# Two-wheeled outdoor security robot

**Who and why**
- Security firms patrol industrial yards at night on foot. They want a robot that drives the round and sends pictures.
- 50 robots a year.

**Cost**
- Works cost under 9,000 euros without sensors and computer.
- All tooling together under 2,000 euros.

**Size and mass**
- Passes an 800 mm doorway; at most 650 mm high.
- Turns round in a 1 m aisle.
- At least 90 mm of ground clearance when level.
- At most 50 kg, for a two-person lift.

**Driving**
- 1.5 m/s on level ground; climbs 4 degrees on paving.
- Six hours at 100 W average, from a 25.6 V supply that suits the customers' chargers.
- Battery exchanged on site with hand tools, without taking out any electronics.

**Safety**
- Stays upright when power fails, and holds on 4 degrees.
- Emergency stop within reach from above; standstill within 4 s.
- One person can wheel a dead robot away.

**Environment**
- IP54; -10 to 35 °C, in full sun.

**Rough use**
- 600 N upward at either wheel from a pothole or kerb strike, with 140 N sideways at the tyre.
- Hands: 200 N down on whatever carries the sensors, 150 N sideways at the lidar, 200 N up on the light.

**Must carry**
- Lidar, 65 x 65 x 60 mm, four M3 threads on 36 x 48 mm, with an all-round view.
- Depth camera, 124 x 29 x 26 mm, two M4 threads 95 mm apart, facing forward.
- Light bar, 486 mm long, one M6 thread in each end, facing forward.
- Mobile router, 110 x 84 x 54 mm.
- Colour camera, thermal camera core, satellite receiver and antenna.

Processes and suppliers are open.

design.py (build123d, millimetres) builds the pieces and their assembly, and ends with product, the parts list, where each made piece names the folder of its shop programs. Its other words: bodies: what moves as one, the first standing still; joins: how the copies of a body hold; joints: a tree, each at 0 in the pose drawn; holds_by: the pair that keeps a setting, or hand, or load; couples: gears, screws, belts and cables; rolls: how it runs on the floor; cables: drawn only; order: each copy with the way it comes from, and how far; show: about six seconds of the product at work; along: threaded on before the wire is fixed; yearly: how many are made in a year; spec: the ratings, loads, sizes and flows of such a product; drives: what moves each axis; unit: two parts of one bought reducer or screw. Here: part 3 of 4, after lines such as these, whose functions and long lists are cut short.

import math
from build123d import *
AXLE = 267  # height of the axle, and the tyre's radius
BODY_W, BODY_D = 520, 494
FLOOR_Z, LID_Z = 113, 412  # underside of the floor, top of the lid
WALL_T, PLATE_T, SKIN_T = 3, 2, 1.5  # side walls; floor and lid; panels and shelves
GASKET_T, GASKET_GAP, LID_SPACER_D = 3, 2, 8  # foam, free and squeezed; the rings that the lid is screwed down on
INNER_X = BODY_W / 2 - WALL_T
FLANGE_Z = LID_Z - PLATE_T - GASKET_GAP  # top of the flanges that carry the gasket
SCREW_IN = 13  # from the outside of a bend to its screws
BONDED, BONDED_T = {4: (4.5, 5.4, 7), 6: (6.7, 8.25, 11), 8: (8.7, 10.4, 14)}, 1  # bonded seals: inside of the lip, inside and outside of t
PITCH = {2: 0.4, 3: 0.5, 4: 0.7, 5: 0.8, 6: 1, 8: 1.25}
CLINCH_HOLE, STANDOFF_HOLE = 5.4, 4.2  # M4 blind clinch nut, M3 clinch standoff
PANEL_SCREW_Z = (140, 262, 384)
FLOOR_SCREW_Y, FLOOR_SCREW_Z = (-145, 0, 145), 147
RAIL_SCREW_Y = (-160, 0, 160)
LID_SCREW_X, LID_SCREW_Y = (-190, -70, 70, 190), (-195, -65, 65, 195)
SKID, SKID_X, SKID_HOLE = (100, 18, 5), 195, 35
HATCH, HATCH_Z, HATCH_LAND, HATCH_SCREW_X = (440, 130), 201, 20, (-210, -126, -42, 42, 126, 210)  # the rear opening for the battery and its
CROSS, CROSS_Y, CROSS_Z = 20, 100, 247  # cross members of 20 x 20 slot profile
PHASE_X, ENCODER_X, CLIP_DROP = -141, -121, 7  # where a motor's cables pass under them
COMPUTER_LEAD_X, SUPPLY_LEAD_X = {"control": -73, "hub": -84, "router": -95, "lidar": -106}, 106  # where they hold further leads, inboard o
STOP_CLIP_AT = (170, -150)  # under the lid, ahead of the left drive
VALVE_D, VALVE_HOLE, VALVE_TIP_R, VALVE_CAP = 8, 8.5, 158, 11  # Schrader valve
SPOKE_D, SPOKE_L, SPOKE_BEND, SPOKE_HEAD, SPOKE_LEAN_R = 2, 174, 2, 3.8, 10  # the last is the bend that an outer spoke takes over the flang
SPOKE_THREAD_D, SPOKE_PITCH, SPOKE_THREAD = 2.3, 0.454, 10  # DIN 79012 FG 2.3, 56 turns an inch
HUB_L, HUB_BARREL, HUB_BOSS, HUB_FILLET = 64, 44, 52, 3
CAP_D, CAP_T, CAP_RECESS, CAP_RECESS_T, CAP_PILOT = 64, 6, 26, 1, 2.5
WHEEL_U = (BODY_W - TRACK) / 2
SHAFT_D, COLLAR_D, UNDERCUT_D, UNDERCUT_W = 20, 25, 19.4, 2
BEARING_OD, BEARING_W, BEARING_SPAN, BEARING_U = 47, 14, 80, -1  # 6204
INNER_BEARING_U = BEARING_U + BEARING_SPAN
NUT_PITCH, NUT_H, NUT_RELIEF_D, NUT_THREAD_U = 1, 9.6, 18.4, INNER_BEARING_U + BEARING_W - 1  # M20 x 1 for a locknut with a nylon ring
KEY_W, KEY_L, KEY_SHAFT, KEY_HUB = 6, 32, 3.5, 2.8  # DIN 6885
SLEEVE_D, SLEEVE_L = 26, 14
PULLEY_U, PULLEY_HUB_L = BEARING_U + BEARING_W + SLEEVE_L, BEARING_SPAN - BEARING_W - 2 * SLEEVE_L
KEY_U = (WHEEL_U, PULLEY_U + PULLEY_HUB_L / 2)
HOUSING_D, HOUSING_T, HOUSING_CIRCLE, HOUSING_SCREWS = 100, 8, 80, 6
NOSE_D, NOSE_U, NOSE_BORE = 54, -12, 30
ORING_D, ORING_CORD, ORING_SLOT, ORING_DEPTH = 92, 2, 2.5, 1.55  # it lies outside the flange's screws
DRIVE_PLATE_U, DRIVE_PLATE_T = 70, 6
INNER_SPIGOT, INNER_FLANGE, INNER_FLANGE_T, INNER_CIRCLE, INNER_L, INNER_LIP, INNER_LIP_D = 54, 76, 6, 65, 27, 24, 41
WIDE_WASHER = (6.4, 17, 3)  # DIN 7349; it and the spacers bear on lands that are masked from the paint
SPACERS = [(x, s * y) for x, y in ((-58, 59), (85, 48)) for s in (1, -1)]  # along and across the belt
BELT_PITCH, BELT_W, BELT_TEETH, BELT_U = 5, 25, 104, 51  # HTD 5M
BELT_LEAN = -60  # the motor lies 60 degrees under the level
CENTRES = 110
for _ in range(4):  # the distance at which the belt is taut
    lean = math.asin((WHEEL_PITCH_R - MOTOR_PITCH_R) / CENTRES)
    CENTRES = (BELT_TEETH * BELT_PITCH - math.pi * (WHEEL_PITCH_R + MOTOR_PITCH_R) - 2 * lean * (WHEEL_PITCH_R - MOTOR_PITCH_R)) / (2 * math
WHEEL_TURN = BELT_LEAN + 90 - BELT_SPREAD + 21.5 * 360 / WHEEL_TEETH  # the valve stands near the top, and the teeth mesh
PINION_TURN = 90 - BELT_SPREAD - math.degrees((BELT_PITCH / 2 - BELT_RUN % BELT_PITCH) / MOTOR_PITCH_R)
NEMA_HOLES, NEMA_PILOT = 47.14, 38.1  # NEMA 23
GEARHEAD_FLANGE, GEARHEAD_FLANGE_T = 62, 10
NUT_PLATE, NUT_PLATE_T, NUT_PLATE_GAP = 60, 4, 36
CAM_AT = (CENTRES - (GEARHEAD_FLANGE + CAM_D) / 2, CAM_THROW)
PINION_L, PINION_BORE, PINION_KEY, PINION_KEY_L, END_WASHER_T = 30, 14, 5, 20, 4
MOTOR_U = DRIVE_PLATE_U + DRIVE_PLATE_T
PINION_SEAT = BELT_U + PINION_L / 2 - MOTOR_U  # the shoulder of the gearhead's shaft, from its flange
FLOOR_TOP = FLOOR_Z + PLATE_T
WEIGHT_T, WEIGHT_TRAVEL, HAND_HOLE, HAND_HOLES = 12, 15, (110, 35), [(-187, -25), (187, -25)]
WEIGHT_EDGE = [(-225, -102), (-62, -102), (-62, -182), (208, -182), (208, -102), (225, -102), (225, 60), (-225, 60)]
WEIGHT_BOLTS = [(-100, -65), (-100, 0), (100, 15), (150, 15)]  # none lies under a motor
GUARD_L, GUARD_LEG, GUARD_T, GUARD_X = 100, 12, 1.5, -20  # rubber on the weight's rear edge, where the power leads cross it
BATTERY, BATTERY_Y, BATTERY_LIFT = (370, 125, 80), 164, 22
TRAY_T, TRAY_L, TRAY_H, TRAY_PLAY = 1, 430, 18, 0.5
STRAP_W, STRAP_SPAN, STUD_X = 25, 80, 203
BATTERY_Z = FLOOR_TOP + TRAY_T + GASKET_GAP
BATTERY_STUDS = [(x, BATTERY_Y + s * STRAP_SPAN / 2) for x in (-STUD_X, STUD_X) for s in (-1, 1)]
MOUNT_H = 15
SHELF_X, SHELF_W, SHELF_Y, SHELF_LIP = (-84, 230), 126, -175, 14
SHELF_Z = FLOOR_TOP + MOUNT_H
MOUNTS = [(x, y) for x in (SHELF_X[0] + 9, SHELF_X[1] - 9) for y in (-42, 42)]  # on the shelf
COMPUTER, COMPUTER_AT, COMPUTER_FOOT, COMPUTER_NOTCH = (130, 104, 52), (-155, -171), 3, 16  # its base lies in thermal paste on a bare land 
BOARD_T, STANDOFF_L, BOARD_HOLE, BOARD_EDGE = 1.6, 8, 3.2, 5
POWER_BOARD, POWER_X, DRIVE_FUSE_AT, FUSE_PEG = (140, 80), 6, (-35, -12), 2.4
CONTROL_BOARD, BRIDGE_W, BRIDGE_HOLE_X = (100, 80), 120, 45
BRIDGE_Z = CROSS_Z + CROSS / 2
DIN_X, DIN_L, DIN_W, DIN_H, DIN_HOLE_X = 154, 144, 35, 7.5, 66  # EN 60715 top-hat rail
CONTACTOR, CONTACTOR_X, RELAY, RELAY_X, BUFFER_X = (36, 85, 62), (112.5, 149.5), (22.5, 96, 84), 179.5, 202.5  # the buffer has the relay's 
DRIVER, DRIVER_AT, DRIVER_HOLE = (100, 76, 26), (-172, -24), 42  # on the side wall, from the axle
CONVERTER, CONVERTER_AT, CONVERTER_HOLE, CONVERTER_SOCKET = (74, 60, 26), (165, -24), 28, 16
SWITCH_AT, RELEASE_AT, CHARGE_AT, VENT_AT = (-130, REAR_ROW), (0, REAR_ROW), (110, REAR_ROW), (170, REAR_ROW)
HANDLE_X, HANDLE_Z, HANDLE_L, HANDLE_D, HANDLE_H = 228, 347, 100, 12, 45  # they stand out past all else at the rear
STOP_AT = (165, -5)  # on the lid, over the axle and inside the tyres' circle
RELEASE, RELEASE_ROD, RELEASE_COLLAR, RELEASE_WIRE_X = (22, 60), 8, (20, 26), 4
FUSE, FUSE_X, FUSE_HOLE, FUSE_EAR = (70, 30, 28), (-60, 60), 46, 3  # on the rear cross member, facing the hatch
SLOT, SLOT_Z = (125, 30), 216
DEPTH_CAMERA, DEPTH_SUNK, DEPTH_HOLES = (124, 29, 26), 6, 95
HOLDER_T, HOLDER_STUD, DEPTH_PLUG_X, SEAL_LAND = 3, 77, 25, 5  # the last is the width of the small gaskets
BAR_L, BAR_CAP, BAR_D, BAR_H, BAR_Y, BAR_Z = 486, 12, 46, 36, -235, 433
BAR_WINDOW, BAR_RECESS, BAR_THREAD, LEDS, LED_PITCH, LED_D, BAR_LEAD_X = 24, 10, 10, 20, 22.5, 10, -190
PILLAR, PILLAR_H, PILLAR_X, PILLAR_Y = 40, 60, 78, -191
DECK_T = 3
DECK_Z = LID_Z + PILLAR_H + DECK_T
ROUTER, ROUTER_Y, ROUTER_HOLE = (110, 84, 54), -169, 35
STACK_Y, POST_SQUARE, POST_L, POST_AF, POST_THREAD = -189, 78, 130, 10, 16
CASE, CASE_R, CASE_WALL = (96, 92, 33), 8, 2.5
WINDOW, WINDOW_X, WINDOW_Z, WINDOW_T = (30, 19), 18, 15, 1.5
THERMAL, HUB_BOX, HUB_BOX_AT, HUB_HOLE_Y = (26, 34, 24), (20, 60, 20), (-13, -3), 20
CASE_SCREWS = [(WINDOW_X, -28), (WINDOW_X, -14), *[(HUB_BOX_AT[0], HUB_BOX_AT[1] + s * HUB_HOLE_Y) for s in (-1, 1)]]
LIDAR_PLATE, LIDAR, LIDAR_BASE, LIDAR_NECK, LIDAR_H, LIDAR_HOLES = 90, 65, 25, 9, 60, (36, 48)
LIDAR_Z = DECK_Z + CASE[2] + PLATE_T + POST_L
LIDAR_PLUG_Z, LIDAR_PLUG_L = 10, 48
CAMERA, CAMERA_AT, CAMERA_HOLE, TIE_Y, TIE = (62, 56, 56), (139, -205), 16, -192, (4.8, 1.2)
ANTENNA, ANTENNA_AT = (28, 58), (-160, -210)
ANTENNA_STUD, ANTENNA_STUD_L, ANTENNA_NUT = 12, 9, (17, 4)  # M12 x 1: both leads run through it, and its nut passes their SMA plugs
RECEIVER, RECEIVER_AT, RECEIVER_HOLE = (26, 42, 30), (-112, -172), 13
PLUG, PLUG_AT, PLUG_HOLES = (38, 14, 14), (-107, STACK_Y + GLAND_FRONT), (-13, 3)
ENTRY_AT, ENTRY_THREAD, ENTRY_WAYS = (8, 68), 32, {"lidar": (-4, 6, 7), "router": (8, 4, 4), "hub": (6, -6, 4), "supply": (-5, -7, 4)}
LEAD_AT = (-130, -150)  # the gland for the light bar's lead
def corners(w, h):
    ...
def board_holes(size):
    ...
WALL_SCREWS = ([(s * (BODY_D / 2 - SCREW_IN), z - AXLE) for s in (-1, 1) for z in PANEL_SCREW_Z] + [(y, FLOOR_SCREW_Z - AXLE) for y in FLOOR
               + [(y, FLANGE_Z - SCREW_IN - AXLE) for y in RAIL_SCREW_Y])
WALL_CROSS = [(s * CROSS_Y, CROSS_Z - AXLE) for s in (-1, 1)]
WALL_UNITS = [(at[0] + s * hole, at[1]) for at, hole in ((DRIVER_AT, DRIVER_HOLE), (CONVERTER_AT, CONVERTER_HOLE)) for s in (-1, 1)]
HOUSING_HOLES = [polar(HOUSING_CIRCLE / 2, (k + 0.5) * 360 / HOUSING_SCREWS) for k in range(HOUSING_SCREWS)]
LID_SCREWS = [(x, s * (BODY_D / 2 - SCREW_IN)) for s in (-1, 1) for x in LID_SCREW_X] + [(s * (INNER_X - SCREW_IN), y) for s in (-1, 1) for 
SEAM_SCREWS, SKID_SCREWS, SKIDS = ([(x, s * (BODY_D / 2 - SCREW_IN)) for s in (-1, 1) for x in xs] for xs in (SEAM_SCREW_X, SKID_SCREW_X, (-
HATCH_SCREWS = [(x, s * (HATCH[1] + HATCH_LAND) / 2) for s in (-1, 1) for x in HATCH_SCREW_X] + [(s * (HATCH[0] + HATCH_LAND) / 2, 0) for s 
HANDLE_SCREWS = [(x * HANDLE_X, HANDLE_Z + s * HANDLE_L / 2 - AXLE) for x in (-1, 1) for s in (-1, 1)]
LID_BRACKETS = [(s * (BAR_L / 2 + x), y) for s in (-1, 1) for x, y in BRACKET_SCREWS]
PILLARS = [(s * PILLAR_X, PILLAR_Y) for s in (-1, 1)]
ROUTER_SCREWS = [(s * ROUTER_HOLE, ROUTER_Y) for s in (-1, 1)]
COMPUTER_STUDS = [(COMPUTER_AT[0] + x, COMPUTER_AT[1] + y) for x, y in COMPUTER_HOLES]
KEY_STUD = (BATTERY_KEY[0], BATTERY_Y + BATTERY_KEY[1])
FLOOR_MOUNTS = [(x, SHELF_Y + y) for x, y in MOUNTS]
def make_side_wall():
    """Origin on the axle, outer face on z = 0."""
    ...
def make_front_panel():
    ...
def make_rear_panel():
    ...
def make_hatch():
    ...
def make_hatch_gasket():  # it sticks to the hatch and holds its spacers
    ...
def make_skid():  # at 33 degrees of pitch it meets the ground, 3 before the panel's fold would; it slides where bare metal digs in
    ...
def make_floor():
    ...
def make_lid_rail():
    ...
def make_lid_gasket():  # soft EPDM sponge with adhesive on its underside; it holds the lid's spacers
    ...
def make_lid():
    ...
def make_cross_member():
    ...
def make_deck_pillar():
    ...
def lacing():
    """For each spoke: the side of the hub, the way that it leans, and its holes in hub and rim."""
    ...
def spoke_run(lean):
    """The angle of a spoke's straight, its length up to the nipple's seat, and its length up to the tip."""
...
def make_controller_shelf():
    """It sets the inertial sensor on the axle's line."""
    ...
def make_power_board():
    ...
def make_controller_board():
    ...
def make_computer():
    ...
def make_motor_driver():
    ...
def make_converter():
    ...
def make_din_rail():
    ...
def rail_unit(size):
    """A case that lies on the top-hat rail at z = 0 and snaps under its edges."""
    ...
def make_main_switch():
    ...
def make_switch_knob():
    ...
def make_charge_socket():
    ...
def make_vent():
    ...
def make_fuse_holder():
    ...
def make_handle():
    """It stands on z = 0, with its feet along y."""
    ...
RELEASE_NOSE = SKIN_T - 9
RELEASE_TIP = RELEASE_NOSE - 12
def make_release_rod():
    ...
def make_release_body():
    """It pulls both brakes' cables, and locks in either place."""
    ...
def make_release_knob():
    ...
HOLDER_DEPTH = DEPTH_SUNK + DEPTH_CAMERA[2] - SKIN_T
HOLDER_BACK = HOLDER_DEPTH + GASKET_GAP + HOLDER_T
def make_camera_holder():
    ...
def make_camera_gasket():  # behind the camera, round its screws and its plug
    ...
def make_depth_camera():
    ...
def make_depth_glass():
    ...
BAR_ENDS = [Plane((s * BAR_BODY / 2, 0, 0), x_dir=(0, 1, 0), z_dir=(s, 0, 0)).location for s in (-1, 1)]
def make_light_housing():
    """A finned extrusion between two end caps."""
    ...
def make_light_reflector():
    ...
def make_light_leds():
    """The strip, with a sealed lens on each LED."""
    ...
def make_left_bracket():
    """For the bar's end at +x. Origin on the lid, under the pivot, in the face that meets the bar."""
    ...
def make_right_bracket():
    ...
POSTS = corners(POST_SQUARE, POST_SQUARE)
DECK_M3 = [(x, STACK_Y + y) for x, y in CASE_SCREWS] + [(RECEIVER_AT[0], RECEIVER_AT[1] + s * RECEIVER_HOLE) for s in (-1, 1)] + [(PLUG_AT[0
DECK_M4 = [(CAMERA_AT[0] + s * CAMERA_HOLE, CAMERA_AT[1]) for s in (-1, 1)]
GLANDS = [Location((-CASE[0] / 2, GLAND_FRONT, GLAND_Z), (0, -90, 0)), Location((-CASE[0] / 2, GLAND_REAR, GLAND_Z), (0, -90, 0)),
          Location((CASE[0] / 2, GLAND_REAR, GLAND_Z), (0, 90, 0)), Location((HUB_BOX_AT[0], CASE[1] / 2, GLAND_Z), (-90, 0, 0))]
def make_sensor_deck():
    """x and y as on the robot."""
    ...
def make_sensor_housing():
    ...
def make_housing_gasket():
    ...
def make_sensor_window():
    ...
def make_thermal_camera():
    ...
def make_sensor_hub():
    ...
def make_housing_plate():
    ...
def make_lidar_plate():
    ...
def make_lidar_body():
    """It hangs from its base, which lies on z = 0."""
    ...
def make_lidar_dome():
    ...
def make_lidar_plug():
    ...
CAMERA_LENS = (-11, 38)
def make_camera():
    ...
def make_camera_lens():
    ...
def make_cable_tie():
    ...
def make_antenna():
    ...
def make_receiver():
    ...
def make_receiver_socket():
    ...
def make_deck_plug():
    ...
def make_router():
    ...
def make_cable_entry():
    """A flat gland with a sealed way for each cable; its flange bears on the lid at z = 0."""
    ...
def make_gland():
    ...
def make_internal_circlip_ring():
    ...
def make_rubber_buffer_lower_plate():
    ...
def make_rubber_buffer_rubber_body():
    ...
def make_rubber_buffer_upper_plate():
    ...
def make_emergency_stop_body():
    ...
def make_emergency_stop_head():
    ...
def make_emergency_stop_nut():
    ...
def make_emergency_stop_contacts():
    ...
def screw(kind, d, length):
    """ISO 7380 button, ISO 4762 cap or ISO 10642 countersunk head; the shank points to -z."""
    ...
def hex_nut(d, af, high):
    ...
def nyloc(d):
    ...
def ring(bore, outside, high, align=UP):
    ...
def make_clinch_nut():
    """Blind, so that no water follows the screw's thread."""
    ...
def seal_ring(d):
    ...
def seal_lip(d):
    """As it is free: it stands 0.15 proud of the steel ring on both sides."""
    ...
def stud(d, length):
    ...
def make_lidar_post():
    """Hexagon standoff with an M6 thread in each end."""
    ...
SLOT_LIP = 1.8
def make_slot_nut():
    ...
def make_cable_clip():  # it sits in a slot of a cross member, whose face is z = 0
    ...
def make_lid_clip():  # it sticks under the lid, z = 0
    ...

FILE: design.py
# ================================================================ where the copies stand
FLIP = Rot(180, 0, 0)
SIDES = [Rot(0, 0, turn) * Plane((-BODY_W / 2, 0, AXLE), x_dir=(0, 1, 0), z_dir=(1, 0, 0)).location for turn in (0, 180)]  # the robot's right, then its left
SHAFTS = [side * Rot(0, 0, WHEEL_TURN) for side in SIDES]
WHEELS = [shaft * Pos(0, 0, WHEEL_U) for shaft in SHAFTS]
BELTS = [side * Rot(0, 0, BELT_LEAN) for side in SIDES]
MOTORS = [belt * Pos(CENTRES, 0, MOTOR_U) for belt in BELTS]
PINIONS = [motor * Rot(0, 0, PINION_TURN) for motor in MOTORS]
FRONT = Plane((0, -BODY_D / 2, AXLE), x_dir=(-1, 0, 0), z_dir=(0, 1, 0)).location
REAR = Rot(0, 0, 180) * FRONT
RAILS = [side * Pos(0, FLANGE_Z - AXLE, WALL_T) * Rot(0, 0, 180) for side in SIDES]
HOLDER = FRONT * Pos(0, SLOT_Z - AXLE, SKIN_T)
LOW_SHELF, BRIDGE, BAR, STACK = Pos(0, SHELF_Y, SHELF_Z), Pos(0, 0, BRIDGE_Z), Pos(0, BAR_Y, BAR_Z), Pos(0, STACK_Y, DECK_Z)
CAMERA_PLACE, STOP = Pos(*CAMERA_AT, DECK_Z), Pos(*STOP_AT, LID_Z)
COVER, PULL = REAR * Pos(0, HATCH_Z - AXLE, -GASKET_GAP - SKIN_T), REAR * Pos(RELEASE_AT)
FUSES = [Location((x, CROSS_Y + CROSS / 2, CROSS_Z), (-90, 0, 0)) for x in FUSE_X]
FUSE_SCREWS, MOTOR_SCREWS = [(s * FUSE_HOLE, 0) for s in (-1, 1)], corners(NEMA_HOLES, NEMA_HOLES)
UNDER, BEHIND, ON_TOP, AHEAD = 0, 90, 180, 270  # the faces of a cross member, as turns about it
FRONT_CLIPS = [*[(x, face) for face in (UNDER, ON_TOP) for x in (ENCODER_X, PHASE_X)], (SUPPLY_LEAD_X, ON_TOP), *[(x, BEHIND) for x in COMPUTER_LEAD_X.values()]]
REAR_CLIPS = [(-ENCODER_X, UNDER), (-PHASE_X, UNDER), *[(x, ON_TOP) for x in (-PHASE_X, -SUPPLY_LEAD_X, ENCODER_X)], (PHASE_X, AHEAD)]


def on(frames, *places):
    return [frame * place for frame in frames for place in places]


def spots(points, z, turn=Location()):
    return [Pos(*p, z) * turn for p in points]


def keyed(r, z):
    return Plane((r, 0, z), x_dir=(0, 0, 1), z_dir=(1, 0, 0)).location


AT = {
    "Floor": [Pos(0, 0, FLOOR_Z)], "Side wall": SIDES, "Front panel": [FRONT], "Rear panel": [REAR], "Lid rail": RAILS,
    "Lid gasket": [Pos(0, 0, FLANGE_Z)], "Lid spacer": spots(LID_SCREWS, FLANGE_Z), "Lid": [Pos(0, 0, LID_Z - PLATE_T)],
    "Cross member": [Location((0, s * CROSS_Y, CROSS_Z), (0, 90, 0)) for s in (-1, 1)],
    "Cable clip": [Pos(x, y, CROSS_Z) * Rot(face, 0, 0) * Pos(0, 0, -CROSS / 2) for y, clips in ((-CROSS_Y, FRONT_CLIPS), (CROSS_Y, REAR_CLIPS)) for x, face in clips],
    "Lid clip": [Pos(*STOP_CLIP_AT, LID_Z - PLATE_T)],
    "Cross screw": on(SIDES, *spots(WALL_CROSS, 0, FLIP)),
    "Side screw": on(SIDES, *spots(WALL_SCREWS, 0, FLIP)),
    "Lid screw": spots(LID_SCREWS, LID_Z),
    "Seam nut": spots(SEAM_SCREWS + SKID_SCREWS, FLOOR_TOP), "Seam screw": spots(SEAM_SCREWS, FLOOR_Z - SKIN_T, FLIP),
    "Skid": spots(SKIDS, FLOOR_Z - SKIN_T, FLIP), "Skid screw": spots(SKID_SCREWS, FLOOR_Z - SKIN_T - SKID[2], FLIP),
    "Hatch": [COVER], "Hatch gasket": [COVER * Pos(0, 0, SKIN_T)], "Hatch spacer": on([COVER], *spots(HATCH_SCREWS, SKIN_T)),
    "Hatch screw": on([COVER], *spots(HATCH_SCREWS, 0, FLIP)), "Hatch nut": on([COVER], *spots(HATCH_SCREWS, GASKET_GAP + 2 * SKIN_T)),
    "Handle": on([REAR], *spots([(s * HANDLE_X, HANDLE_Z - AXLE) for s in (-1, 1)], 0, FLIP)), "Handle screw": on([REAR], *spots(HANDLE_SCREWS, SKIN_T)),
    "Floor nut": on(SIDES, *spots([(y, FLOOR_SCREW_Z - AXLE) for y in FLOOR_SCREW_Y], WALL_T + PLATE_T)),
    "Panel nut": on([FRONT, REAR], *[Location((s * (INNER_X - SKIN_T), z - AXLE, SCREW_IN), (0, -90 * s, 0)) for s in (-1, 1) for z in PANEL_SCREW_Z]),
    "Top nut": on([FRONT, REAR], *[Location((x, FLANGE_Z - SKIN_T - AXLE, SCREW_IN), (90, 0, 0)) for x in LID_SCREW_X]),
    "Rail nut": on(RAILS, *spots([(x, SCREW_IN) for x in RAIL_SCREW_Y], SKIN_T), *[Location((x, SKIN_T, SCREW_IN), (-90, 0, 0)) for x in LID_SCREW_Y]),
    "Lid nut": spots(LID_BRACKETS, LID_Z - PLATE_T, FLIP),
    # wheels
    "Hub": WHEELS, "Rim": WHEELS, "Rim tape": WHEELS, "Inner tube": WHEELS, "Tyre": WHEELS,
    "Valve cap": on(WHEELS, Location((VALVE_TIP_R, 0, 0), (0, 90, 0))),
    "Outer spoke": on(WHEELS, *[spoke_place(*s) for s in lacing() if s[1] > 0]),
    "Inner spoke": on(WHEELS, *[spoke_place(*s) for s in lacing() if s[1] < 0]),
    "Nipple": on(WHEELS, *NIPPLES),
    "Hub cap": on(WHEELS, Pos(0, 0, -HUB_L / 2) * FLIP),
    "Hub screw": on(WHEELS, Pos(0, 0, CAP_RECESS_T - CAP_T - HUB_L / 2) * FLIP),
    # drives
    "Wheel shaft": SHAFTS, "Outer housing": SIDES,
    "Shaft key": on(SHAFTS, *[keyed(SHAFT_D / 2 - KEY_SHAFT, u) for u in KEY_U]),
    "Shaft sleeve": on(SHAFTS, Pos(0, 0, PULLEY_U - SLEEVE_L), Pos(0, 0, PULLEY_U + PULLEY_HUB_L)),
    "Wheel pulley": on(SHAFTS, Pos(0, 0, PULLEY_U)),
    "Locknut": on(SHAFTS, Pos(0, 0, INNER_BEARING_U + BEARING_W)),
    "Bearing inner ring": on(SIDES, Pos(0, 0, BEARING_U), Pos(0, 0, INNER_BEARING_U)),
    "Bearing outer ring": on(SIDES, Pos(0, 0, BEARING_U), Pos(0, 0, INNER_BEARING_U)),
    "Shaft seal": on(SIDES, Pos(0, 0, NOSE_U)), "V ring": on(SIDES, Pos(0, 0, NOSE_U)),
    "O ring": on(SIDES, Pos(0, 0, ORING_CORD / 2 - ORING_DEPTH)), "Circlip": on(SIDES, Pos(0, 0, CIRCLIP_U)),
    "Housing screw": on(SIDES, *spots(HOUSING_HOLES, -HOUSING_T, FLIP)),
    "Housing nut": on(SIDES, *spots(HOUSING_HOLES, WALL_T)),
    "Plate spacer": on(BELTS, *spots(SPACERS, WALL_T)),
    "Spacer washer": on(BELTS, *spots(SPACERS, 0, FLIP)), "Spacer screw": on(BELTS, *spots(SPACERS, -WIDE_WASHER[2], FLIP)),
    "Drive plate": on(BELTS, Pos(0, 0, DRIVE_PLATE_U)), "Inner housing": on(BELTS, Pos(0, 0, DRIVE_PLATE_U)),
    "Plate washer": on(BELTS, *spots(SPACERS, MOTOR_U)), "Plate screw": on(BELTS, *spots(SPACERS, MOTOR_U + WIDE_WASHER[2])),
    "Inner housing screw": on(BELTS, *spots(INNER_HOLES, MOTOR_U + INNER_FLANGE_T)),
    "Gearhead": MOTORS, "Motor stator": MOTORS, "Motor brake": MOTORS, "Motor encoder": MOTORS, "Motor rotor": MOTORS, "Gearhead output": PINIONS,

    "Brake lever": on(MOTORS, LEVER), "Nut plate": on(MOTORS, Pos(0, 0, -DRIVE_PLATE_T - NUT_PLATE_T)), "Motor screw": on(MOTORS, *spots(MOTOR_SCREWS, GEARHEAD_FLANGE_T)),
    "Belt cam": on(BELTS, Pos(*CAM_AT, MOTOR_U)), "Cam screw": on(BELTS, Pos(*CAM_AT, MOTOR_U + NUT_PLATE_T)),
    "Motor key": on(PINIONS, keyed(PINION_BORE / 2 - 3, BELT_U - MOTOR_U)),
    "Motor pulley": on(PINIONS, Pos(0, 0, BELT_U - MOTOR_U)),
    "Pulley washer": on(PINIONS, Pos(0, 0, PINION_SEAT - PINION_L) * FLIP),
    "Pulley screw": on(PINIONS, Pos(0, 0, PINION_SEAT - PINION_L - END_WASHER_T) * FLIP),
    "Belt": on(BELTS, Pos(0, 0, BELT_U - BELT_W / 2)),
    "Motor driver": on(SIDES, Pos(*DRIVER_AT, WALL_T)),
    "Converter 5 V": [SIDES[0] * Pos(*CONVERTER_AT, WALL_T)], "Converter 12 V": [SIDES[1] * Pos(*CONVERTER_AT, WALL_T)],
    "Unit screw": on(SIDES, *spots(WALL_UNITS, 0, FLIP)),
    # floor
    "Pendulum weight": [Pos(0, 0, FLOOR_TOP)], "Edge guard": [Pos(GUARD_X, max(y for _, y in WEIGHT_EDGE), FLOOR_TOP + WEIGHT_T)],
    "Weight bolt": spots(WEIGHT_BOLTS, FLOOR_Z, FLIP), "Weight washer": spots(WEIGHT_BOLTS, FLOOR_TOP + WEIGHT_T), "Weight nut": spots(WEIGHT_BOLTS, FLOOR_TOP + WEIGHT_T + 1.6),
    "Battery tray": [Pos(0, BATTERY_Y, FLOOR_TOP)], "Battery": [Pos(0, BATTERY_Y, BATTERY_Z)],
    "Battery pad": [Pos(0, BATTERY_Y + s * STRAP_SPAN / 2, z) for z in (FLOOR_TOP + TRAY_T, BATTERY_Z + BATTERY[2] + GASKET_GAP - GASKET_T) for s in (-1, 1)],
    "Battery strap": [Pos(0, BATTERY_Y + s * STRAP_SPAN / 2, FLOOR_TOP + TRAY_T) for s in (-1, 1)],
    "Battery stud": spots([*BATTERY_STUDS, KEY_STUD], FLOOR_Z), "Strap washer": spots(BATTERY_STUDS, FLOOR_TOP + TRAY_T + SKIN_T), "Strap nut": spots(BATTERY_STUDS, FLOOR_TOP + TRAY_T + SKIN_T + 1),
    "Electronics shelf": [LOW_SHELF],
    "Mount rubber": on([LOW_SHELF], *spots(MOUNTS, -MOUNT_H)),
    "Mount lower plate": on([LOW_SHELF], *spots(MOUNTS, -MOUNT_H)), "Mount upper plate": on([LOW_SHELF], *spots(MOUNTS, -MOUNT_H)),
    "Lower mount screw": spots(FLOOR_MOUNTS, FLOOR_Z, FLIP), "Upper mount screw": on([LOW_SHELF], *spots(MOUNTS, SKIN_T)),
    "Computer": [Pos(*COMPUTER_AT, FLOOR_TOP)], "Computer stud": spots(COMPUTER_STUDS, FLOOR_Z), "Computer nut": spots(COMPUTER_STUDS, FLOOR_TOP + COMPUTER_FOOT),
    "Power board": [LOW_SHELF * Pos(POWER_X, 0, STANDOFF_L)], "Controller board": [BRIDGE * Pos(0, 0, STANDOFF_L)],
    "Board standoff": on([LOW_SHELF], *spots(POWER_HOLES, 0)) + on([BRIDGE], *spots(board_holes(CONTROL_BOARD), 0)),
    "Board screw": on([LOW_SHELF], *spots(POWER_HOLES, STANDOFF_L + BOARD_T)) + on([BRIDGE], *spots(board_holes(CONTROL_BOARD), STANDOFF_L + BOARD_T)),
    "Top hat rail": [LOW_SHELF * Pos(DIN_X, 0, SKIN_T)], "Rail stud": on([LOW_SHELF], *spots(DIN_HOLES, 0)), "Rail stud nut": on([LOW_SHELF], *spots(DIN_HOLES, SKIN_T + 1)),
    **{name: on([LOW_SHELF], *spots([(x, 0) for x in xs], SKIN_T + DIN_H)) for name, xs in (("Contactor", CONTACTOR_X), ("Stop relay", [RELAY_X]), ("Supply buffer", [BUFFER_X]))},
    "Controller shelf": [BRIDGE], "Slot nut": on([BRIDGE], *spots(BRIDGE_HOLES, -SLOT_LIP)), "Shelf screw": on([BRIDGE], *spots(BRIDGE_HOLES, SKIN_T)),
    # panels
    "Camera holder": [HOLDER], "Camera gasket": [HOLDER * Pos(0, 0, HOLDER_DEPTH + GASKET_GAP - GASKET_T)],
    "Depth camera": [HOLDER * Pos(0, 0, DEPTH_SUNK - SKIN_T)], "Depth camera glass": [HOLDER * Pos(0, 0, DEPTH_SUNK - SKIN_T)],
    "Holder stud": on([HOLDER], *spots([(s * HOLDER_STUD, 0) for s in (-1, 1)], -SKIN_T)),
    "Holder nut": on([HOLDER], *spots([(s * HOLDER_STUD, 0) for s in (-1, 1)], HOLDER_T)),
    "Depth camera screw": on([HOLDER], *spots([(s * DEPTH_HOLES / 2, 0) for s in (-1, 1)], HOLDER_BACK)),
    "Stop button body": [STOP], "Stop button head": [STOP], "Stop button contacts": [STOP], "Stop button nut": [STOP],
    "Release body": [PULL], "Release rod": [PULL], "Release knob": [PULL], "Release nut": [PULL * FLIP],
    "Main switch": [REAR * Pos(SWITCH_AT)], "Main switch knob": [REAR * Pos(SWITCH_AT)],
    "Switch nut": [REAR * Pos(SWITCH_AT) * FLIP],
    "Charge socket": [REAR * Pos(CHARGE_AT)], "Socket nut": [REAR * Pos(*CHARGE_AT, SKIN_T)], "Vent": [REAR * Pos(VENT_AT)], "Vent nut": [REAR * Pos(*VENT_AT, SKIN_T)],
    "Main fuse": FUSES[:1], "Charge fuse": FUSES[1:], "Fuse nut": on(FUSES, *spots(FUSE_SCREWS, -SLOT_LIP)), "Fuse screw": on(FUSES, *spots(FUSE_SCREWS, FUSE_EAR)),
    # lid
    "Light bar housing": [BAR], "Light bar reflector": [BAR], "Light bar LEDs": [BAR],
    "Right bracket": [Pos(-BAR_L / 2, BAR_Y, LID_Z)], "Left bracket": [Pos(BAR_L / 2, BAR_Y, LID_Z)],
    "Bracket screw": spots(LID_BRACKETS, LID_Z + PLATE_T), "Light bar screw": on(on([BAR], *BAR_ENDS), Pos(0, 0, BAR_CAP + PLATE_T)),
    "Cable entry": [Pos(*ENTRY_AT, LID_Z)], "Entry nut": [Pos(*ENTRY_AT, LID_Z - PLATE_T) * FLIP],
    "Lead gland": [Pos(*LEAD_AT, LID_Z - PLATE_T) * FLIP], "Lead gland nut": [Pos(*LEAD_AT, LID_Z)],
    "Deck pillar": spots(PILLARS, LID_Z + PILLAR_H / 2), "Lower pillar screw": spots(PILLARS, LID_Z - PLATE_T, FLIP), "Upper pillar screw": spots(PILLARS, DECK_Z),
    "Router": [Pos(0, ROUTER_Y, LID_Z)], "Router screw": spots(ROUTER_SCREWS, LID_Z - PLATE_T, FLIP),
    "Sensor deck": [Pos(0, 0, DECK_Z - DECK_T)], "Sensor housing": [STACK],
    "Sensor screw": spots(DECK_M3[:4], DECK_Z - DECK_T, FLIP), "Deck screw": spots(DECK_M3[4:], DECK_Z - DECK_T, FLIP), "Camera screw": spots(DECK_M4, DECK_Z - DECK_T, FLIP),
    "Sensor window": [STACK * Location((WINDOW_X, WINDOW_T - CASE[1] / 2, WINDOW_Z), (90, 0, 0))],
    "Thermal camera": [STACK * Pos(WINDOW_X, (CASE_SCREWS[0][1] + CASE_SCREWS[1][1]) / 2, CASE_WALL)], "Sensor hub": [STACK * Pos(*HUB_BOX_AT, CASE_WALL)],
    "Gland": on([STACK], *GLANDS), "Gland nut": [STACK * gland * Pos(0, 0, -CASE_WALL) * FLIP * Rot(0, 0, 0 if k == 3 else 30) for k, gland in enumerate(GLANDS)],
    "Housing gasket": [STACK * Pos(0, 0, CASE[2] - GASKET_GAP)], "Housing plate": [STACK * Pos(0, 0, CASE[2])],
    "Lidar post": on([STACK], *spots(POSTS, CASE[2] + PLATE_T)), "Foot screw": on([STACK], *spots(POSTS, -DECK_T, FLIP)),
    "Lidar plate": [Pos(0, STACK_Y, LIDAR_Z)], "Lidar body": [Pos(0, STACK_Y, LIDAR_Z)], "Lidar dome": [Pos(0, STACK_Y, LIDAR_Z)],
    "Lidar plug": [Location((0, STACK_Y + LIDAR / 2, LIDAR_Z - LIDAR_PLUG_Z), (-90, 0, 0))],
    "Post screw": on([Pos(0, STACK_Y, 0)], *spots(POSTS, LIDAR_Z + PLATE_T)), "Lidar screw": on([Pos(0, STACK_Y, 0)], *spots(corners(*LIDAR_HOLES), LIDAR_Z + PLATE_T)),
    "Camera": [CAMERA_PLACE], "Camera lens": [CAMERA_PLACE * Location((CAMERA_LENS[0], -CAMERA[1] / 2 - 4, CAMERA_LENS[1]), (90, 0, 0))], "Cable tie": [Pos(CAMERA_AT[0], TIE_Y, DECK_Z)],
    "Antenna": [Pos(*ANTENNA_AT, DECK_Z)], "Antenna nut": [Pos(*ANTENNA_AT, DECK_Z - DECK_T) * FLIP],
    "Receiver": [Pos(*RECEIVER_AT, DECK_Z)], "Receiver socket": [Pos(*RECEIVER_AT, DECK_Z + RECEIVER[2])], "Deck plug": [Pos(*PLUG_AT, DECK_Z)],
}

# A screw that passes the shell, and isn't laid in sealant, has a bonded seal under its head
THROUGH_SHELL = {"Unit screw": 4, "Lower mount screw": 4, "Lid screw": 4, "Hatch screw": 4, "Router screw": 4, "Housing screw": 6, "Handle screw": 6, "Cross screw": 6, "Weight bolt": 8, "Lower pillar screw": 8}
SEAL_UNDER = {}
for fastener, size in THROUGH_SHELL.items():
    seats = AT[f"Seal lip M{size}"] = AT.setdefault(f"Seal ring M{size}", [])
    for number, seat in enumerate(AT[fastener], 1):
        seats.append(seat)
        SEAL_UNDER[f"{fastener}-{number}"] = [f"Seal {part} M{size}-{len(seats)}" for part in ("ring", "lip")]
    AT[fastener] = [seat * Pos(0, 0, BONDED_T) for seat in AT[fastener]]


def placed(name, part):
    return [place * part for place in AT[name]]


if __name__ == "__main__":
    assembly = Compound(children=[
        *placed("Floor", make_floor()),  # Floor
        *placed("Side wall", make_side_wall()),  # Side wall
        *placed("Front panel", make_front_panel()),  # Front panel
        *placed("Rear panel", make_rear_panel()),  # Rear panel
        *placed("Lid rail", make_lid_rail()),  # Lid rail
        *placed("Lid gasket", make_lid_gasket()),  # Lid gasket
        *placed("Lid spacer", ring(4.3, LID_SPACER_D, GASKET_GAP)),  # Lid spacer
        *placed("Lid", make_lid()),  # Lid
        *placed("Cross member", make_cross_member()),  # Cross member
        *placed("Cable clip", make_cable_clip()),  # Cable clip
        *placed("Lid clip", make_lid_clip()),  # Lid clip
        *placed("Cross screw", screw("ISO7380", 6, 16)),  # Cross screw
        *placed("Side screw", screw("ISO7380", 4, 10)),  # Side screw
        *placed("Lid screw", screw("ISO7380", 4, 12)),  # Lid screw
        *placed("Seam nut", make_clinch_nut()),  # Seam nut
        *placed("Seam screw", screw("ISO7380", 4, 10)),  # Seam screw
        *placed("Skid", make_skid()),  # Skid
        *placed("Skid screw", screw("ISO10642", 4, 14)),  # Skid screw
        *placed("Hatch", make_hatch()),  # Hatch
        *placed("Hatch gasket", make_hatch_gasket()),  # Hatch gasket
        *placed("Hatch spacer", ring(4.3, LID_SPACER_D, GASKET_GAP)),  # Hatch spacer
        *placed("Hatch screw", screw("ISO7380", 4, 12)),  # Hatch screw
        *placed("Hatch nut", make_clinch_nut()),  # Hatch nut
        *placed("Handle", make_handle()),  # Handle
        *placed("Handle screw", screw("ISO7380", 6, 12)),  # Handle screw
        *placed("Floor nut", make_clinch_nut()),  # Floor nut
        *placed("Panel nut", make_clinch_nut()),  # Panel nut
        *placed("Top nut", make_clinch_nut()),  # Top nut
        *placed("Rail nut", make_clinch_nut()),  # Rail nut
        *placed("Lid nut", make_clinch_nut()),  # Lid nut
        *placed("Seal ring M4", seal_ring(4)),  # Seal ring M4
        *placed("Seal lip M4", seal_lip(4)),  # Seal lip M4
        *placed("Seal ring M6", seal_ring(6)),  # Seal ring M6
        *placed("Seal lip M6", seal_lip(6)),  # Seal lip M6
        *placed("Seal ring M8", seal_ring(8)),  # Seal ring M8
        *placed("Seal lip M8", seal_lip(8)),  # Seal lip M8
        *placed("Hub", make_hub()),  # Hub
        *placed("Rim", make_rim()),  # Rim
        *placed("Rim tape", make_rim_tape()),  # Rim tape
        *placed("Inner tube", make_inner_tube()),  # Inner tube
        *placed("Tyre", make_tyre()),  # Tyre
        *placed("Valve cap", make_valve_cap()),  # Valve cap
        *placed("Outer spoke", make_outer_spoke()),  # Outer spoke
        *placed("Inner spoke", make_inner_spoke()),  # Inner spoke
        *placed("Nipple", make_nipple()),  # Nipple
        *placed("Hub cap", make_hub_cap()),  # Hub cap
        *placed("Hub screw", screw("ISO10642", 8, 25)),  # Hub screw
        *placed("Wheel shaft", make_wheel_shaft()),  # Wheel shaft
        *placed("Outer housing", make_outer_housing()),  # Outer housing
        *placed("Shaft key", make_key()),  # Shaft key
        *placed("Shaft sleeve", make_shaft_sleeve()),  # Shaft sleeve
        *placed("Wheel pulley", make_wheel_pulley()),  # Wheel pulley
        *placed("Locknut", make_locknut()),  # Locknut
        *placed("Bearing inner ring", make_bearing_inner_ring()),  # Bearing inner ring
        *placed("Bearing outer ring", make_bearing_outer_ring()),  # Bearing outer ring
        *placed("Shaft seal", make_shaft_seal()),  # Shaft seal
        *placed("V ring", make_v_ring()),  # V ring
        *placed("O ring", make_o_ring()),  # O ring
        *placed("Circlip", make_internal_circlip_ring()),  # Circlip
        *placed("Housing screw", screw("ISO7380", 6, 20)),  # Housing screw
        *placed("Housing nut", nyloc(6)),  # Housing nut
        *placed("Plate spacer", make_plate_spacer()),  # Plate spacer
        *placed("Spacer washer", ring(*WIDE_WASHER)),  # Spacer washer
        *placed("Spacer screw", screw("ISO7380", 6, 16)),  # Spacer screw
        *placed("Drive plate", make_drive_plate()),  # Drive plate
        *placed("Inner housing", make_inner_housing()),  # Inner housing
        *placed("Plate washer", ring(*WIDE_WASHER)),  # Plate washer
        *placed("Plate screw", screw("ISO4762", 6, 20)),  # Plate screw
        *placed("Inner housing screw", screw("ISO4762", 5, 12)),  # Inner housing screw
        *placed("Gearhead", make_gearhead()),  # Gearhead
        *placed("Gearhead output", make_gearhead_output()),  # Gearhead output
        *placed("Motor stator", make_motor_stator()),  # Motor stator
        *placed("Motor rotor", make_motor_rotor()),  # Motor rotor
        *placed("Motor brake", make_motor_brake()),  # Motor brake
        *placed("Motor encoder", make_motor_encoder()),  # Motor encoder
        *placed("Brake lever", make_brake_lever()),  # Brake lever
        *placed("Nut plate", make_nut_plate()),  # Nut plate
        *placed("Motor screw", screw("ISO4762", 5, 20)),  # Motor screw
        *placed("Belt cam", make_belt_cam()),  # Belt cam
        *placed("Cam screw", screw("ISO4762", 5, 10)),  # Cam screw
        *placed("Motor key", make_key(PINION_KEY, PINION_KEY_L)),  # Motor key
        *placed("Motor pulley", make_motor_pulley()),  # Motor pulley
        *placed("Pulley washer", ring(5.3, 20, END_WASHER_T)),  # Pulley washer
        *placed("Pulley screw", screw("ISO4762", 5, 16)),  # Pulley screw
        *placed("Belt", make_belt()),  # Belt
        *placed("Motor driver", make_motor_driver()),  # Motor driver
        *placed("Converter 5 V", make_converter()),  # Converter 5 V
        *placed("Converter 12 V", make_converter()),  # Converter 12 V
        *placed("Unit screw", screw("ISO7380", 4, 10)),  # Unit screw
        *placed("Pendulum weight", make_pendulum_weight()),  # Pendulum weight
        *placed("Edge guard", make_edge_guard()),  # Edge guard
        *placed("Weight bolt", screw("ISO7380", 8, 30)),  # Weight bolt
        *placed("Weight washer", ring(8.4, 16, 1.6)),  # Weight washer
        *placed("Weight nut", nyloc(8)),  # Weight nut
        *placed("Battery tray", make_battery_tray()),  # Battery tray
        *placed("Battery", make_battery()),  # Battery
        *placed("Battery pad", make_battery_pad()),  # Battery pad
        *placed("Battery strap", make_battery_strap()),  # Battery strap
        *placed("Battery stud", stud(5, 15)),  # Battery stud
        *placed("Strap washer", ring(5.3, 10, 1)),  # Strap washer
        *placed("Strap nut", nyloc(5)),  # Strap nut
        *placed("Electronics shelf", make_electronics_shelf()),  # Electronics shelf
        *placed("Mount rubber", make_rubber_buffer_rubber_body()),  # Mount rubber
        *placed("Mount lower plate", make_rubber_buffer_lower_plate()),  # Mount lower plate
        *placed("Mount upper plate", make_rubber_buffer_upper_plate()),  # Mount upper plate
        *placed("Lower mount screw", screw("ISO7380", 4, 6)),  # Lower mount screw
        *placed("Upper mount screw", screw("ISO7380", 4, 5)),  # Upper mount screw
        *placed("Computer", make_computer()),  # Computer
        *placed("Computer stud", stud(4, 12)),  # Computer stud
        *placed("Computer nut", nyloc(4)),  # Computer nut
        *placed("Power board", make_power_board()),  # Power board
        *placed("Controller board", make_controller_board()),  # Controller board
        *placed("Board standoff", ring(3, STANDOFF_HOLE, STANDOFF_L)),  # Board standoff
        *placed("Board screw", screw("ISO7380", 3, 6)),  # Board screw
        *placed("Top hat rail", make_din_rail()),  # Top hat rail
        *placed("Rail stud", stud(4, 10)),  # Rail stud
        *placed("Rail stud nut", nyloc(4)),  # Rail stud nut
        *placed("Contactor", rail_unit(CONTACTOR)),  # Contactor
        *placed("Stop relay", rail_unit(RELAY)),  # Stop relay
        *placed("Supply buffer", rail_unit(RELAY)),  # Supply buffer
        *placed("Controller shelf", make_controller_shelf()),  # Controller shelf
        *placed("Slot nut", make_slot_nut()),  # Slot nut
        *placed("Shelf screw", screw("ISO7380", 4, 6)),  # Shelf screw
        *placed("Camera holder", make_camera_holder()),  # Camera holder
        *placed("Camera gasket", make_camera_gasket()),  # Camera gasket
        *placed("Depth camera", make_depth_camera()),  # Depth camera
        *placed("Depth camera glass", make_depth_glass()),  # Depth camera glass
        *placed("Holder stud", stud(4, 10)),  # Holder stud
        *placed("Holder nut", nyloc(4)),  # Holder nut
        *placed("Depth camera screw", screw("ISO7380", 4, 10)),  # Depth camera screw
        *placed("Stop button body", make_emergency_stop_body()),  # Stop button body
        *placed("Stop button head", make_emergency_stop_head()),  # Stop button head
        *placed("Stop button contacts", make_emergency_stop_contacts()),  # Stop button contacts
        *placed("Stop button nut", make_emergency_stop_nut()),  # Stop button nut
        *placed("Release body", make_release_body()),  # Release body
        *placed("Release rod", make_release_rod()),  # Release rod
        *placed("Release knob", make_release_knob()),  # Release knob
        *placed("Release nut", hex_nut(16, 19, 2.5)),  # Release nut
        *placed("Main switch", make_main_switch()),  # Main switch
        *placed("Main switch knob", make_switch_knob()),  # Main switch knob
        *placed("Switch nut", hex_nut(22, 27, 5)),  # Switch nut
        *placed("Charge socket", make_charge_socket()),  # Charge socket
        *placed("Socket nut", hex_nut(16, 19, 2.5)),  # Socket nut
        *placed("Vent", make_vent()),  # Vent
        *placed("Vent nut", hex_nut(12, 15, 2.8)),  # Vent nut
        *placed("Main fuse", make_fuse_holder()),  # Main fuse
        *placed("Charge fuse", make_fuse_holder()),  # Charge fuse
        *placed("Fuse nut", make_slot_nut()),  # Fuse nut
        *placed("Fuse screw", screw("ISO7380", 4, 8)),  # Fuse screw
        *placed("Light bar housing", make_light_housing()),  # Light bar housing
        *placed("Light bar reflector", make_light_reflector()),  # Light bar reflector
        *placed("Light bar LEDs", make_light_leds()),  # Light bar LEDs
        *placed("Right bracket", make_right_bracket()),  # Right bracket
        *placed("Left bracket", make_left_bracket()),  # Left bracket
        *placed("Bracket screw", screw("ISO7380", 4, 8)),  # Bracket screw
        *placed("Light bar screw", screw("ISO4762", 6, 10)),  # Light bar screw
        *placed("Cable entry", make_cable_entry()),  # Cable entry
        *placed("Entry nut", hex_nut(ENTRY_THREAD, 41, 6)),  # Entry nut
        *placed("Lead gland", make_gland()),  # Lead gland
        *placed("Lead gland nut", hex_nut(12, 15, 2.8)),  # Lead gland nut
        *placed("Deck pillar", make_deck_pillar()),  # Deck pillar
        *placed("Lower pillar screw", screw("ISO7380", 8, 16)),  # Lower pillar screw
        *placed("Upper pillar screw", screw("ISO7380", 8, 16)),  # Upper pillar screw
        *placed("Router", make_router()),  # Router
        *placed("Router screw", screw("ISO7380", 4, 8)),  # Router screw
        *placed("Sensor deck", make_sensor_deck()),  # Sensor deck
        *placed("Sensor housing", make_sensor_housing()),  # Sensor housing
        *placed("Sensor screw", screw("ISO7380", 3, 10)),  # Sensor screw
        *placed("Deck screw", screw("ISO7380", 3, 8)),  # Deck screw
        *placed("Camera screw", screw("ISO7380", 4, 8)),  # Camera screw
        *placed("Sensor window", make_sensor_window()),  # Sensor window
        *placed("Thermal camera", make_thermal_camera()),  # Thermal camera
        *placed("Sensor hub", make_sensor_hub()),  # Sensor hub
        *placed("Gland", make_gland()),  # Gland
        *placed("Gland nut", hex_nut(12, 15, 2.8)),  # Gland nut
        *placed("Housing gasket", make_housing_gasket()),  # Housing gasket
        *placed("Housing plate", make_housing_plate()),  # Housing plate
        *placed("Lidar post", make_lidar_post()),  # Lidar post
        *placed("Foot screw", screw("ISO7380", 6, 50)),  # Foot screw
        *placed("Lidar plate", make_lidar_plate()),  # Lidar plate
        *placed("Lidar body", make_lidar_body()),  # Lidar body
        *placed("Lidar dome", make_lidar_dome()),  # Lidar dome
        *placed("Lidar plug", make_lidar_plug()),  # Lidar plug
        *placed("Post screw", screw("ISO7380", 6, 12)),  # Post screw
        *placed("Lidar screw", screw("ISO7380", 3, 6)),  # Lidar screw
        *placed("Camera", make_camera()),  # Camera
        *placed("Camera lens", make_camera_lens()),  # Camera lens
        *placed("Cable tie", make_cable_tie()),  # Cable tie
        *placed("Antenna", make_antenna()),  # Antenna
        *placed("Antenna nut", hex_nut(ANTENNA_STUD, *ANTENNA_NUT)),  # Antenna nut
        *placed("Receiver", make_receiver()),  # Receiver
        *placed("Receiver socket", make_receiver_socket()),  # Receiver socket
        *placed("Deck plug", make_deck_plug()),  # Deck plug
    ])


# ================================================================ product
def names(name, which=slice(None)):
    """The copies of a piece; which is a slice, or a side (0 right, 1 left) for what both sides have."""
    copies = [f"{name}-{k + 1}" for k in range(len(AT[name]))]
    return copies[which if isinstance(which, slice) else slice(which * len(copies) // 2, (which + 1) * len(copies) // 2)]


def place_of(copy):
    name, _, number = copy.rpartition("-")
    return AT[name][int(number) - 1]


def point(place, p=(0, 0, 0)):
    return [round(v, 3) for v in (place * Pos(p)).position]


def way(place, direction):
    return [round(v, 5) + 0.0 for v in (place * Pos(direction)).position - place.position]


def put(copies, direction=(0, 0, 1), travel=60):
    """Steps for copies that each come from that direction of their own."""
    ways = {}
    for copy in copies:
        ways.setdefault(tuple(way(place_of(copy), direction)), []).append(copy)
    return [{"put": same, "from": list(w), "travel": travel} for w, same in ways.items()]


def unit(copies, direction, travel=60):
    """The parts of one bought unit, put in one step."""
    return [{"put": copies, "from": list(direction), "travel": travel}]


def sealed(screws):
    """Steps for screws, each after its bonded seal."""
    return [step for screw in screws for step in unit(SEAL_UNDER[screw], way(place_of(screw), (0, 0, 1)), 20)] + put(screws)


def group(name, steps, direction, travel):
    return [{"group": name, "steps": steps}, {"put": ["@" + name], "from": list(direction), "travel": travel}]


def first(*copies):
    return [{"put": list(copies)}]


def thread(d, start, end, male=False, pitch=None):
    return {"male": male, "d": d, "pitch": pitch or PITCH[d], "from": list(start), "to": list(end)}


def taps(points, d, start, end):
    return [thread(d, (*p, start), (*p, end)) for p in points]


def axial(d, start, end, male=False, pitch=None):
    return thread(d, (0, 0, start), (0, 0, end), male, pitch)


def made(folder, material, finish, **more):
    return {"folder": folder, "material": material, "finish": finish, **more}


def bought(what, finish, material, grams, threads=None, **more):
    return {"bought": what, "finish": finish, "material": material, "grams": grams, **({"threads": threads} if threads else {}), **more}


def standard(what, finish="stainless steel"):
    return {"bought": what, "finish": finish}


PAINT, BLACK, SILVER, DARK = "#f2f2ee paint", "#15171b plastic", "aluminium", "blackened stainless steel"
SHEET, BAR_STOCK, PROFILE, BRACKET_STEEL = "aluminium 5052-H32", "aluminium 6061-T6", "aluminium 6063-T6", "structural steel S355"
GEARMOTOR = "brushless servo motor 24 V 150 W 3000 rpm with planetary gearbox 8:1, 1000-line encoder and spring brake with hand release, set to 0.12 N m at rest and 0.1 sliding"
RELEASE_UNIT = "locking pull control for two Bowden cables, stroke 5, M16 x 1, IP65"
SPOKE_UNIT = f"J-bend spoke {SPOKE_D} x {SPOKE_L}, stainless, thread FG 2.3"
LIGHT_BAR = "single-row LED light bar 20 inch, 24 V 40 W, IP67"
LIDAR_UNIT = "3D lidar 360 x 59 degrees, 12 V 6.5 W, 65 x 65 x 60"
DEPTH_UNIT = "stereo depth camera 124 x 29 x 26, IP65, USB 5 V 3 W"
STOP_UNIT = "emergency stop button 22 mm, 40 mm head, twist release, 2 NC, IP65"
SWITCH_UNIT = "battery main switch 48 V 100 A, 22 mm neck, IP65"
MOUNT_UNIT = "rubber buffer mount 15 x 15 M4, two tapped holes"
CAMERA_UNIT = "colour camera in a weatherproof case, USB 5 V 3 W"
RECEIVER_UNIT = "RTK satellite receiver in a sealed case, USB 5 V 1 W"

pieces = {
    "Floor": made("floor", SHEET, PAINT), "Side wall": made("side_wall", SHEET, PAINT),
    "Front panel": made("front_panel", SHEET, PAINT), "Rear panel": made("rear_panel", SHEET, PAINT),
    "Lid": made("lid", SHEET, PAINT), "Lid rail": made("lid_rail", SHEET, SILVER), "Lid gasket": made("lid_gasket", "foam", "black foam"),
    "Cross member": made("cross_member", PROFILE, SILVER),
    "Hatch": made("hatch", SHEET, PAINT), "Hatch gasket": made("hatch_gasket", "foam", "black foam"), "Skid": made("skid", "acetal (POM)", BLACK),
    "Hub": made("hub", BAR_STOCK, "black anodised"), "Hub cap": made("hub_cap", BAR_STOCK, SILVER),
    "Wheel shaft": made("wheel_shaft", "alloy steel 42CrMo4", "nickel"),
    "Outer housing": made("outer_housing", BAR_STOCK, "dark grey anodised"), "Inner housing": made("inner_housing", BAR_STOCK, SILVER),
    "Shaft sleeve": made("shaft_sleeve", "stainless steel 303", "stainless steel"), "Plate spacer": made("plate_spacer", BAR_STOCK, SILVER),
    "Drive plate": made("drive_plate", BAR_STOCK, SILVER), "Pendulum weight": made("pendulum_weight", "mild steel S235", "zinc steel"),
    "Nut plate": made("nut_plate", "mild steel S235", "zinc steel"), "Belt cam": made("belt_cam", "mild steel S235", "zinc steel"),
    "Battery tray": made("battery_tray", "stainless steel 304", "stainless steel"), "Battery strap": made("battery_strap", SHEET, SILVER), "Battery pad": made("battery_pad", "foam", "black foam"),
    "Electronics shelf": made("electronics_shelf", SHEET, SILVER), "Controller shelf": made("controller_shelf", SHEET, SILVER),
    "Power board": made("power_board", "FR4", "green"), "Controller board": made("controller_board", "FR4", "green"),
    "Camera holder": made("camera_holder", "PA12", BLACK), "Sensor housing": made("sensor_housing", "PA12", "#cfd0d4 plastic"),
    "Camera gasket": made("camera_gasket", "foam", "black foam"), "Housing gasket": made("housing_gasket", "foam", "black foam"),
    "Right bracket": made("right_bracket", BRACKET_STEEL, "black paint"), "Left bracket": made("left_bracket", BRACKET_STEEL, "black paint"),
    "Deck pillar": made("deck_pillar", PROFILE, "black anodised"), "Sensor deck": made("sensor_deck", BAR_STOCK, SILVER),
    "Housing plate": made("housing_plate", SHEET, SILVER), "Lidar plate": made("lidar_plate", SHEET, SILVER),
    # wheels and drives
    "Rim": bought("double-wall bicycle rim 406 x 32, 36 holes, Schrader", SILVER, PROFILE, 590),
    **{name: bought(SPOKE_UNIT, "stainless steel", "stainless steel 304", 4.4, [thread(SPOKE_THREAD_D, *[point(spoke_line(lean, spoke_run(lean)[2] - s)) for s in (0, SPOKE_THREAD)], True, SPOKE_PITCH)], flexible=True)
       for name, lean in (("Outer spoke", 1), ("Inner spoke", -1))},
    "Tyre": bought("knobby bicycle tyre 20 x 2.6, ETRTO 65-406", "black rubber", "rubber", 720),
    "Inner tube": bought("inner tube 20 x 2.6 with Schrader valve", "black rubber", "rubber", 160, [thread(VALVE_D, (VALVE_TIP_R + 2, 0, 0), (VALVE_TIP_R + 14, 0, 0), True, 0.8)]),
    "Valve cap": bought("Schrader valve cap", "nickel", "brass", 2, [axial(VALVE_D, VALVE_CAP, 2, pitch=0.8)]),
    "Rim tape": bought("self-adhesive cloth rim tape, 28 wide", "black fabric", "fabric", 22),
    "Nipple": bought("spoke nipple 14 long, thread FG 2.3", "nickel", "brass", 1, [axial(SPOKE_THREAD_D, -6, 2.8, pitch=SPOKE_PITCH)]),
    "Bearing inner ring": standard("BEARING 6204", "steel"), "Bearing outer ring": standard("BEARING 6204", "steel"),
    "Shaft seal": bought("rotary shaft seal 25 x 40 x 7, type BS, nbr with a steel back", "black rubber", "rubber", 12),
    "V ring": bought("V-ring seal VA 25, nbr", "black rubber", "rubber", 2), "O ring": standard("ORING 90x2", "black rubber"),
    "Circlip": bought("bore circlip DIN 472 47 x 1.75, groove 49.5 x 1.85", "blackened spring steel", "spring steel", 6.5, flexible=True),
    "Locknut": bought("self-locking shaft nut M20 x 1 with a nylon ring, 32 x 9.6", "zinc steel", "steel C45", 25, [axial(SHAFT_D, 0, NUT_H, pitch=NUT_PITCH)]),
    "Shaft key": bought("parallel key DIN6885 A 6 x 6 x 32, steel C45", "bright steel", "steel C45", 8.7),
    "Motor key": bought("parallel key DIN6885 A 5 x 5 x 20, steel C45", "bright steel", "steel C45", 3.7),
    "Wheel pulley": bought("timing pulley HTD 5M, 90 teeth, 25 mm belt, bore 20, keyway", SILVER, "aluminium 6061", 340),

    "Motor pulley": bought("timing pulley HTD 5M, 18 teeth, 25 mm belt, bore 14, keyway", "steel", "steel C45", 90),
    "Pulley washer": bought("shaft end washer 5.3 x 20 x 4", "zinc steel", "steel C45", 9.2),
    "Belt": bought("timing belt round-tooth 5 mm, 25 wide, endless, 520 long, 104 teeth", "black rubber", "rubber", 44, flexible=True),
    "Gearhead": bought(GEARMOTOR, SILVER, "steel", 560),
    "Gearhead output": bought(GEARMOTOR, "steel", "steel", 300, [axial(5, PINION_SEAT - PINION_L + 0.5, PINION_SEAT - PINION_L + 13.5)]),
    "Motor stator": bought(GEARMOTOR, "black paint", "steel", 620), "Motor rotor": bought(GEARMOTOR, "steel", "steel", 280),
    "Motor brake": bought(GEARMOTOR, "zinc steel", "steel", 260), "Brake lever": bought(GEARMOTOR, "zinc steel", "steel", 4), "Motor encoder": bought(GEARMOTOR, BLACK, "PBT-GF30", 30),
    "Release body": bought(RELEASE_UNIT, "black anodised", "aluminium", 55, [axial(16, RELEASE_NOSE, SKIN_T, True, 1)]),
    "Release rod": bought(RELEASE_UNIT, "stainless steel", "stainless steel 304", 22, [axial(RELEASE_ROD, RELEASE_TIP, RELEASE_NOSE, True)]),
    "Release knob": bought("T-handle 50 wide, M8", "yellow plastic", "PA6", 9, [axial(RELEASE_ROD, RELEASE_NOSE - 1, RELEASE_TIP - 1)]),
    "Handle": bought("bow handle 100 x 45, bar 12, two M6 holes", "black anodised", "aluminium", 48, taps([(0, s * HANDLE_L / 2) for s in (-1, 1)], 6, 0, 13)),
    # electrics; the units in lid and rear panel come with their own gaskets, which aren't drawn
    "Battery": bought("LiFePO4 battery pack 25.6 V 30 Ah with protection board (BMS), thermistor, heater mat and carrying strap", "blue plastic", "ABS", 6000),
    "Motor driver": bought("brushless servo motor driver 24 V, 10 A steady, 20 A peak, CAN, with brake chopper", "black anodised", "aluminium", 220, taps([(s * DRIVER_HOLE, 0) for s in (-1, 1)], 4, 0, 9)),
    "Converter 5 V": bought("DC-DC converter 24 V to 5 V 5 A", SILVER, "aluminium", 140, taps([(s * CONVERTER_HOLE, 0) for s in (-1, 1)], 4, 0, 9)),
    "Converter 12 V": bought("DC-DC converter 24 V to 12 V 8 A, outputs limited to 6 A and 2 A", SILVER, "aluminium", 160, taps([(s * CONVERTER_HOLE, 0) for s in (-1, 1)], 4, 0, 9)),
    "Computer": bought("fanless vision computer 12 V 25 W, cooled through its base, with two Ethernet ports, one of them powered", "dark grey anodised", "aluminium", 650),
    "Contactor": bought("DC contactor 40 A with mirror contact, coil 24 V 2 W, for top-hat rail", "light grey plastic", "PA6 V0", 220),
    "Stop relay": bought("two-channel safety relay 24 V with feedback loop and three outputs timed to 3 s, for top-hat rail", "yellow plastic", "PA6 V0", 160),
    "Supply buffer": bought("capacitor buffer module 24 V 3 A, 200 J, for top-hat rail", "grey plastic", "PA6 V0", 170),
    "Top hat rail": bought("top-hat rail EN 60715 35 x 7.5, 144 long", "zinc steel", "galvanised steel", 48),
    "Mount rubber": bought(MOUNT_UNIT, "black rubber", "rubber, 55 shore a", 2.4, flexible=True),
    "Mount lower plate": bought(MOUNT_UNIT, "zinc steel", "zinc steel", 2.3, [axial(4, 0, 4)]), "Mount upper plate": bought(MOUNT_UNIT, "zinc steel", "zinc steel", 2.3, [axial(4, MOUNT_H, MOUNT_H - 4)]),
    "Cable clip": bought("cable clip for profile slot 6, cables 4 to 7 mm", BLACK, "PA6", 1.2),
    "Lid clip": bought("cable clip 20 x 20 on acrylic foam tape, cables 4 to 7 mm", BLACK, "PA6", 1.5),
    "Edge guard": bought("self-adhesive EPDM edge guard, angle 12 x 12 x 1.5, 100 long", "black rubber", "rubber", 4),
    **{name: bought("T-slot nut for profile 20, slot 6, M4", "zinc steel", "mild steel", 2.3, [axial(4, 1, -3.4)]) for name in ("Slot nut", "Fuse nut")},
    "Stop button body": bought(STOP_UNIT, "yellow plastic", "PA6", 14, [axial(22, -13, -0.5, True, 1.5)]), "Stop button head": bought(STOP_UNIT, "red plastic", "PA6", 14),
    "Stop button contacts": bought(STOP_UNIT, "grey plastic", "PA6", 28), "Stop button nut": bought(STOP_UNIT, "grey plastic", "PA6", 4, [axial(22, -8, -2, pitch=1.5)]),
    "Main switch": bought(SWITCH_UNIT, BLACK, "PA6", 110, [axial(22, SKIN_T - 12, SKIN_T, True, 1.5)]), "Main switch knob": bought(SWITCH_UNIT, "red plastic", "PA6", 6),
    "Switch nut": bought("panel nut M22 x 1.5", BLACK, "PA6", 3, [axial(22, 0, 5, pitch=1.5)]),
    "Charge socket": bought("sealed charge socket 30 V 10 A with cap, M16 x 1", BLACK, "PA6", 18, [axial(16, 16, 0.5, True, 1)]),
    **{name: bought("hex lock nut M16x1, 19 across flats, 2.5 high", "nickel", "brass", 2.4, [axial(16, 0, 2.5, pitch=1)]) for name in ("Socket nut", "Release nut")},
    "Vent": bought("membrane vent plug M12 x 1.5", BLACK, "PA6", 2, [axial(12, 8, 0.5, True, 1.5)]),
    "Vent nut": bought("hex lock nut M12x1.5, 15 across flats, 2.8 high", "nickel", "brass", 2, [axial(12, 0, 2.8, pitch=1.5)]),
    **{name: bought(f"{what} in a covered holder", BLACK, "PA6 V0", 55) for name, what in (("Main fuse", "MIDI fuse 40 A"), ("Charge fuse", "blade fuse 15 A"))},
    # sensors and light
    "Depth camera": bought(DEPTH_UNIT, "#8b8f96 paint", "aluminium", 105, taps([(s * DEPTH_HOLES / 2, 0) for s in (-1, 1)], 4, DEPTH_CAMERA[2], DEPTH_CAMERA[2] - 7)),
    "Depth camera glass": bought(DEPTH_UNIT, "#5d626b plastic", "PC", 5),
    "Light bar housing": bought(LIGHT_BAR, "#24272e paint", "aluminium", 530, [thread(6, (s * BAR_L / 2, 0, 0), (s * (BAR_L / 2 - BAR_THREAD), 0, 0)) for s in (-1, 1)]),
    "Light bar reflector": bought(LIGHT_BAR, "#4a4f5a plastic", "PC", 45), "Light bar LEDs": bought(LIGHT_BAR, "#c4c8d2 plastic", "PC", 45),
    "Lidar body": bought(LIDAR_UNIT, "#7d848c paint", "aluminium", 235, [*taps(corners(*LIDAR_HOLES), 3, 0, -6), thread(12, (0, LIDAR / 2 + 8, -LIDAR_PLUG_Z), (0, LIDAR / 2 + 1, -LIDAR_PLUG_Z), True, 1)]), "Lidar dome": bought(LIDAR_UNIT, "#1b2355 plastic", "PC", 30),
    "Lidar plug": bought("M12 plug of the lidar's cable, which forks into an Ethernet lead and a 12 V lead", BLACK, "PA6", 18, [axial(12, 1, 8, pitch=1)]),
    "Thermal camera": bought("thermal camera core, USB 5 V 1 W", BLACK, "aluminium", 30, taps([(0, s * 7) for s in (-1, 1)], 3, 0, 7)),
    "Sensor window": bought("germanium window 30 x 19 x 1.5", "#2a2f38 glass", "glass", 4.5),
    "Sensor hub": bought("powered USB hub 5 V with JST GH sockets", BLACK, "ABS", 25, taps([(0, s * HUB_HOLE_Y) for s in (-1, 1)], 3, 0, 7)),
    "Camera": bought(CAMERA_UNIT, "#23272b plastic", "PC", 130, taps([(s * CAMERA_HOLE, 0) for s in (-1, 1)], 4, 0, 8)), "Camera lens": bought(CAMERA_UNIT, "#0c1418 glass", "glass", 1),
    "Cable tie": bought("cable tie 4.8 x 300, nylon, 220 N", BLACK, "PA6", 1.7, flexible=True),
    "Antenna": bought("combined satellite and mobile antenna 28 x 58, with a panel stud M12 x 1 and two leads", "#23252d plastic", "ABS", 22, [axial(ANTENNA_STUD, -ANTENNA_STUD_L, -0.5, True, 1)]),
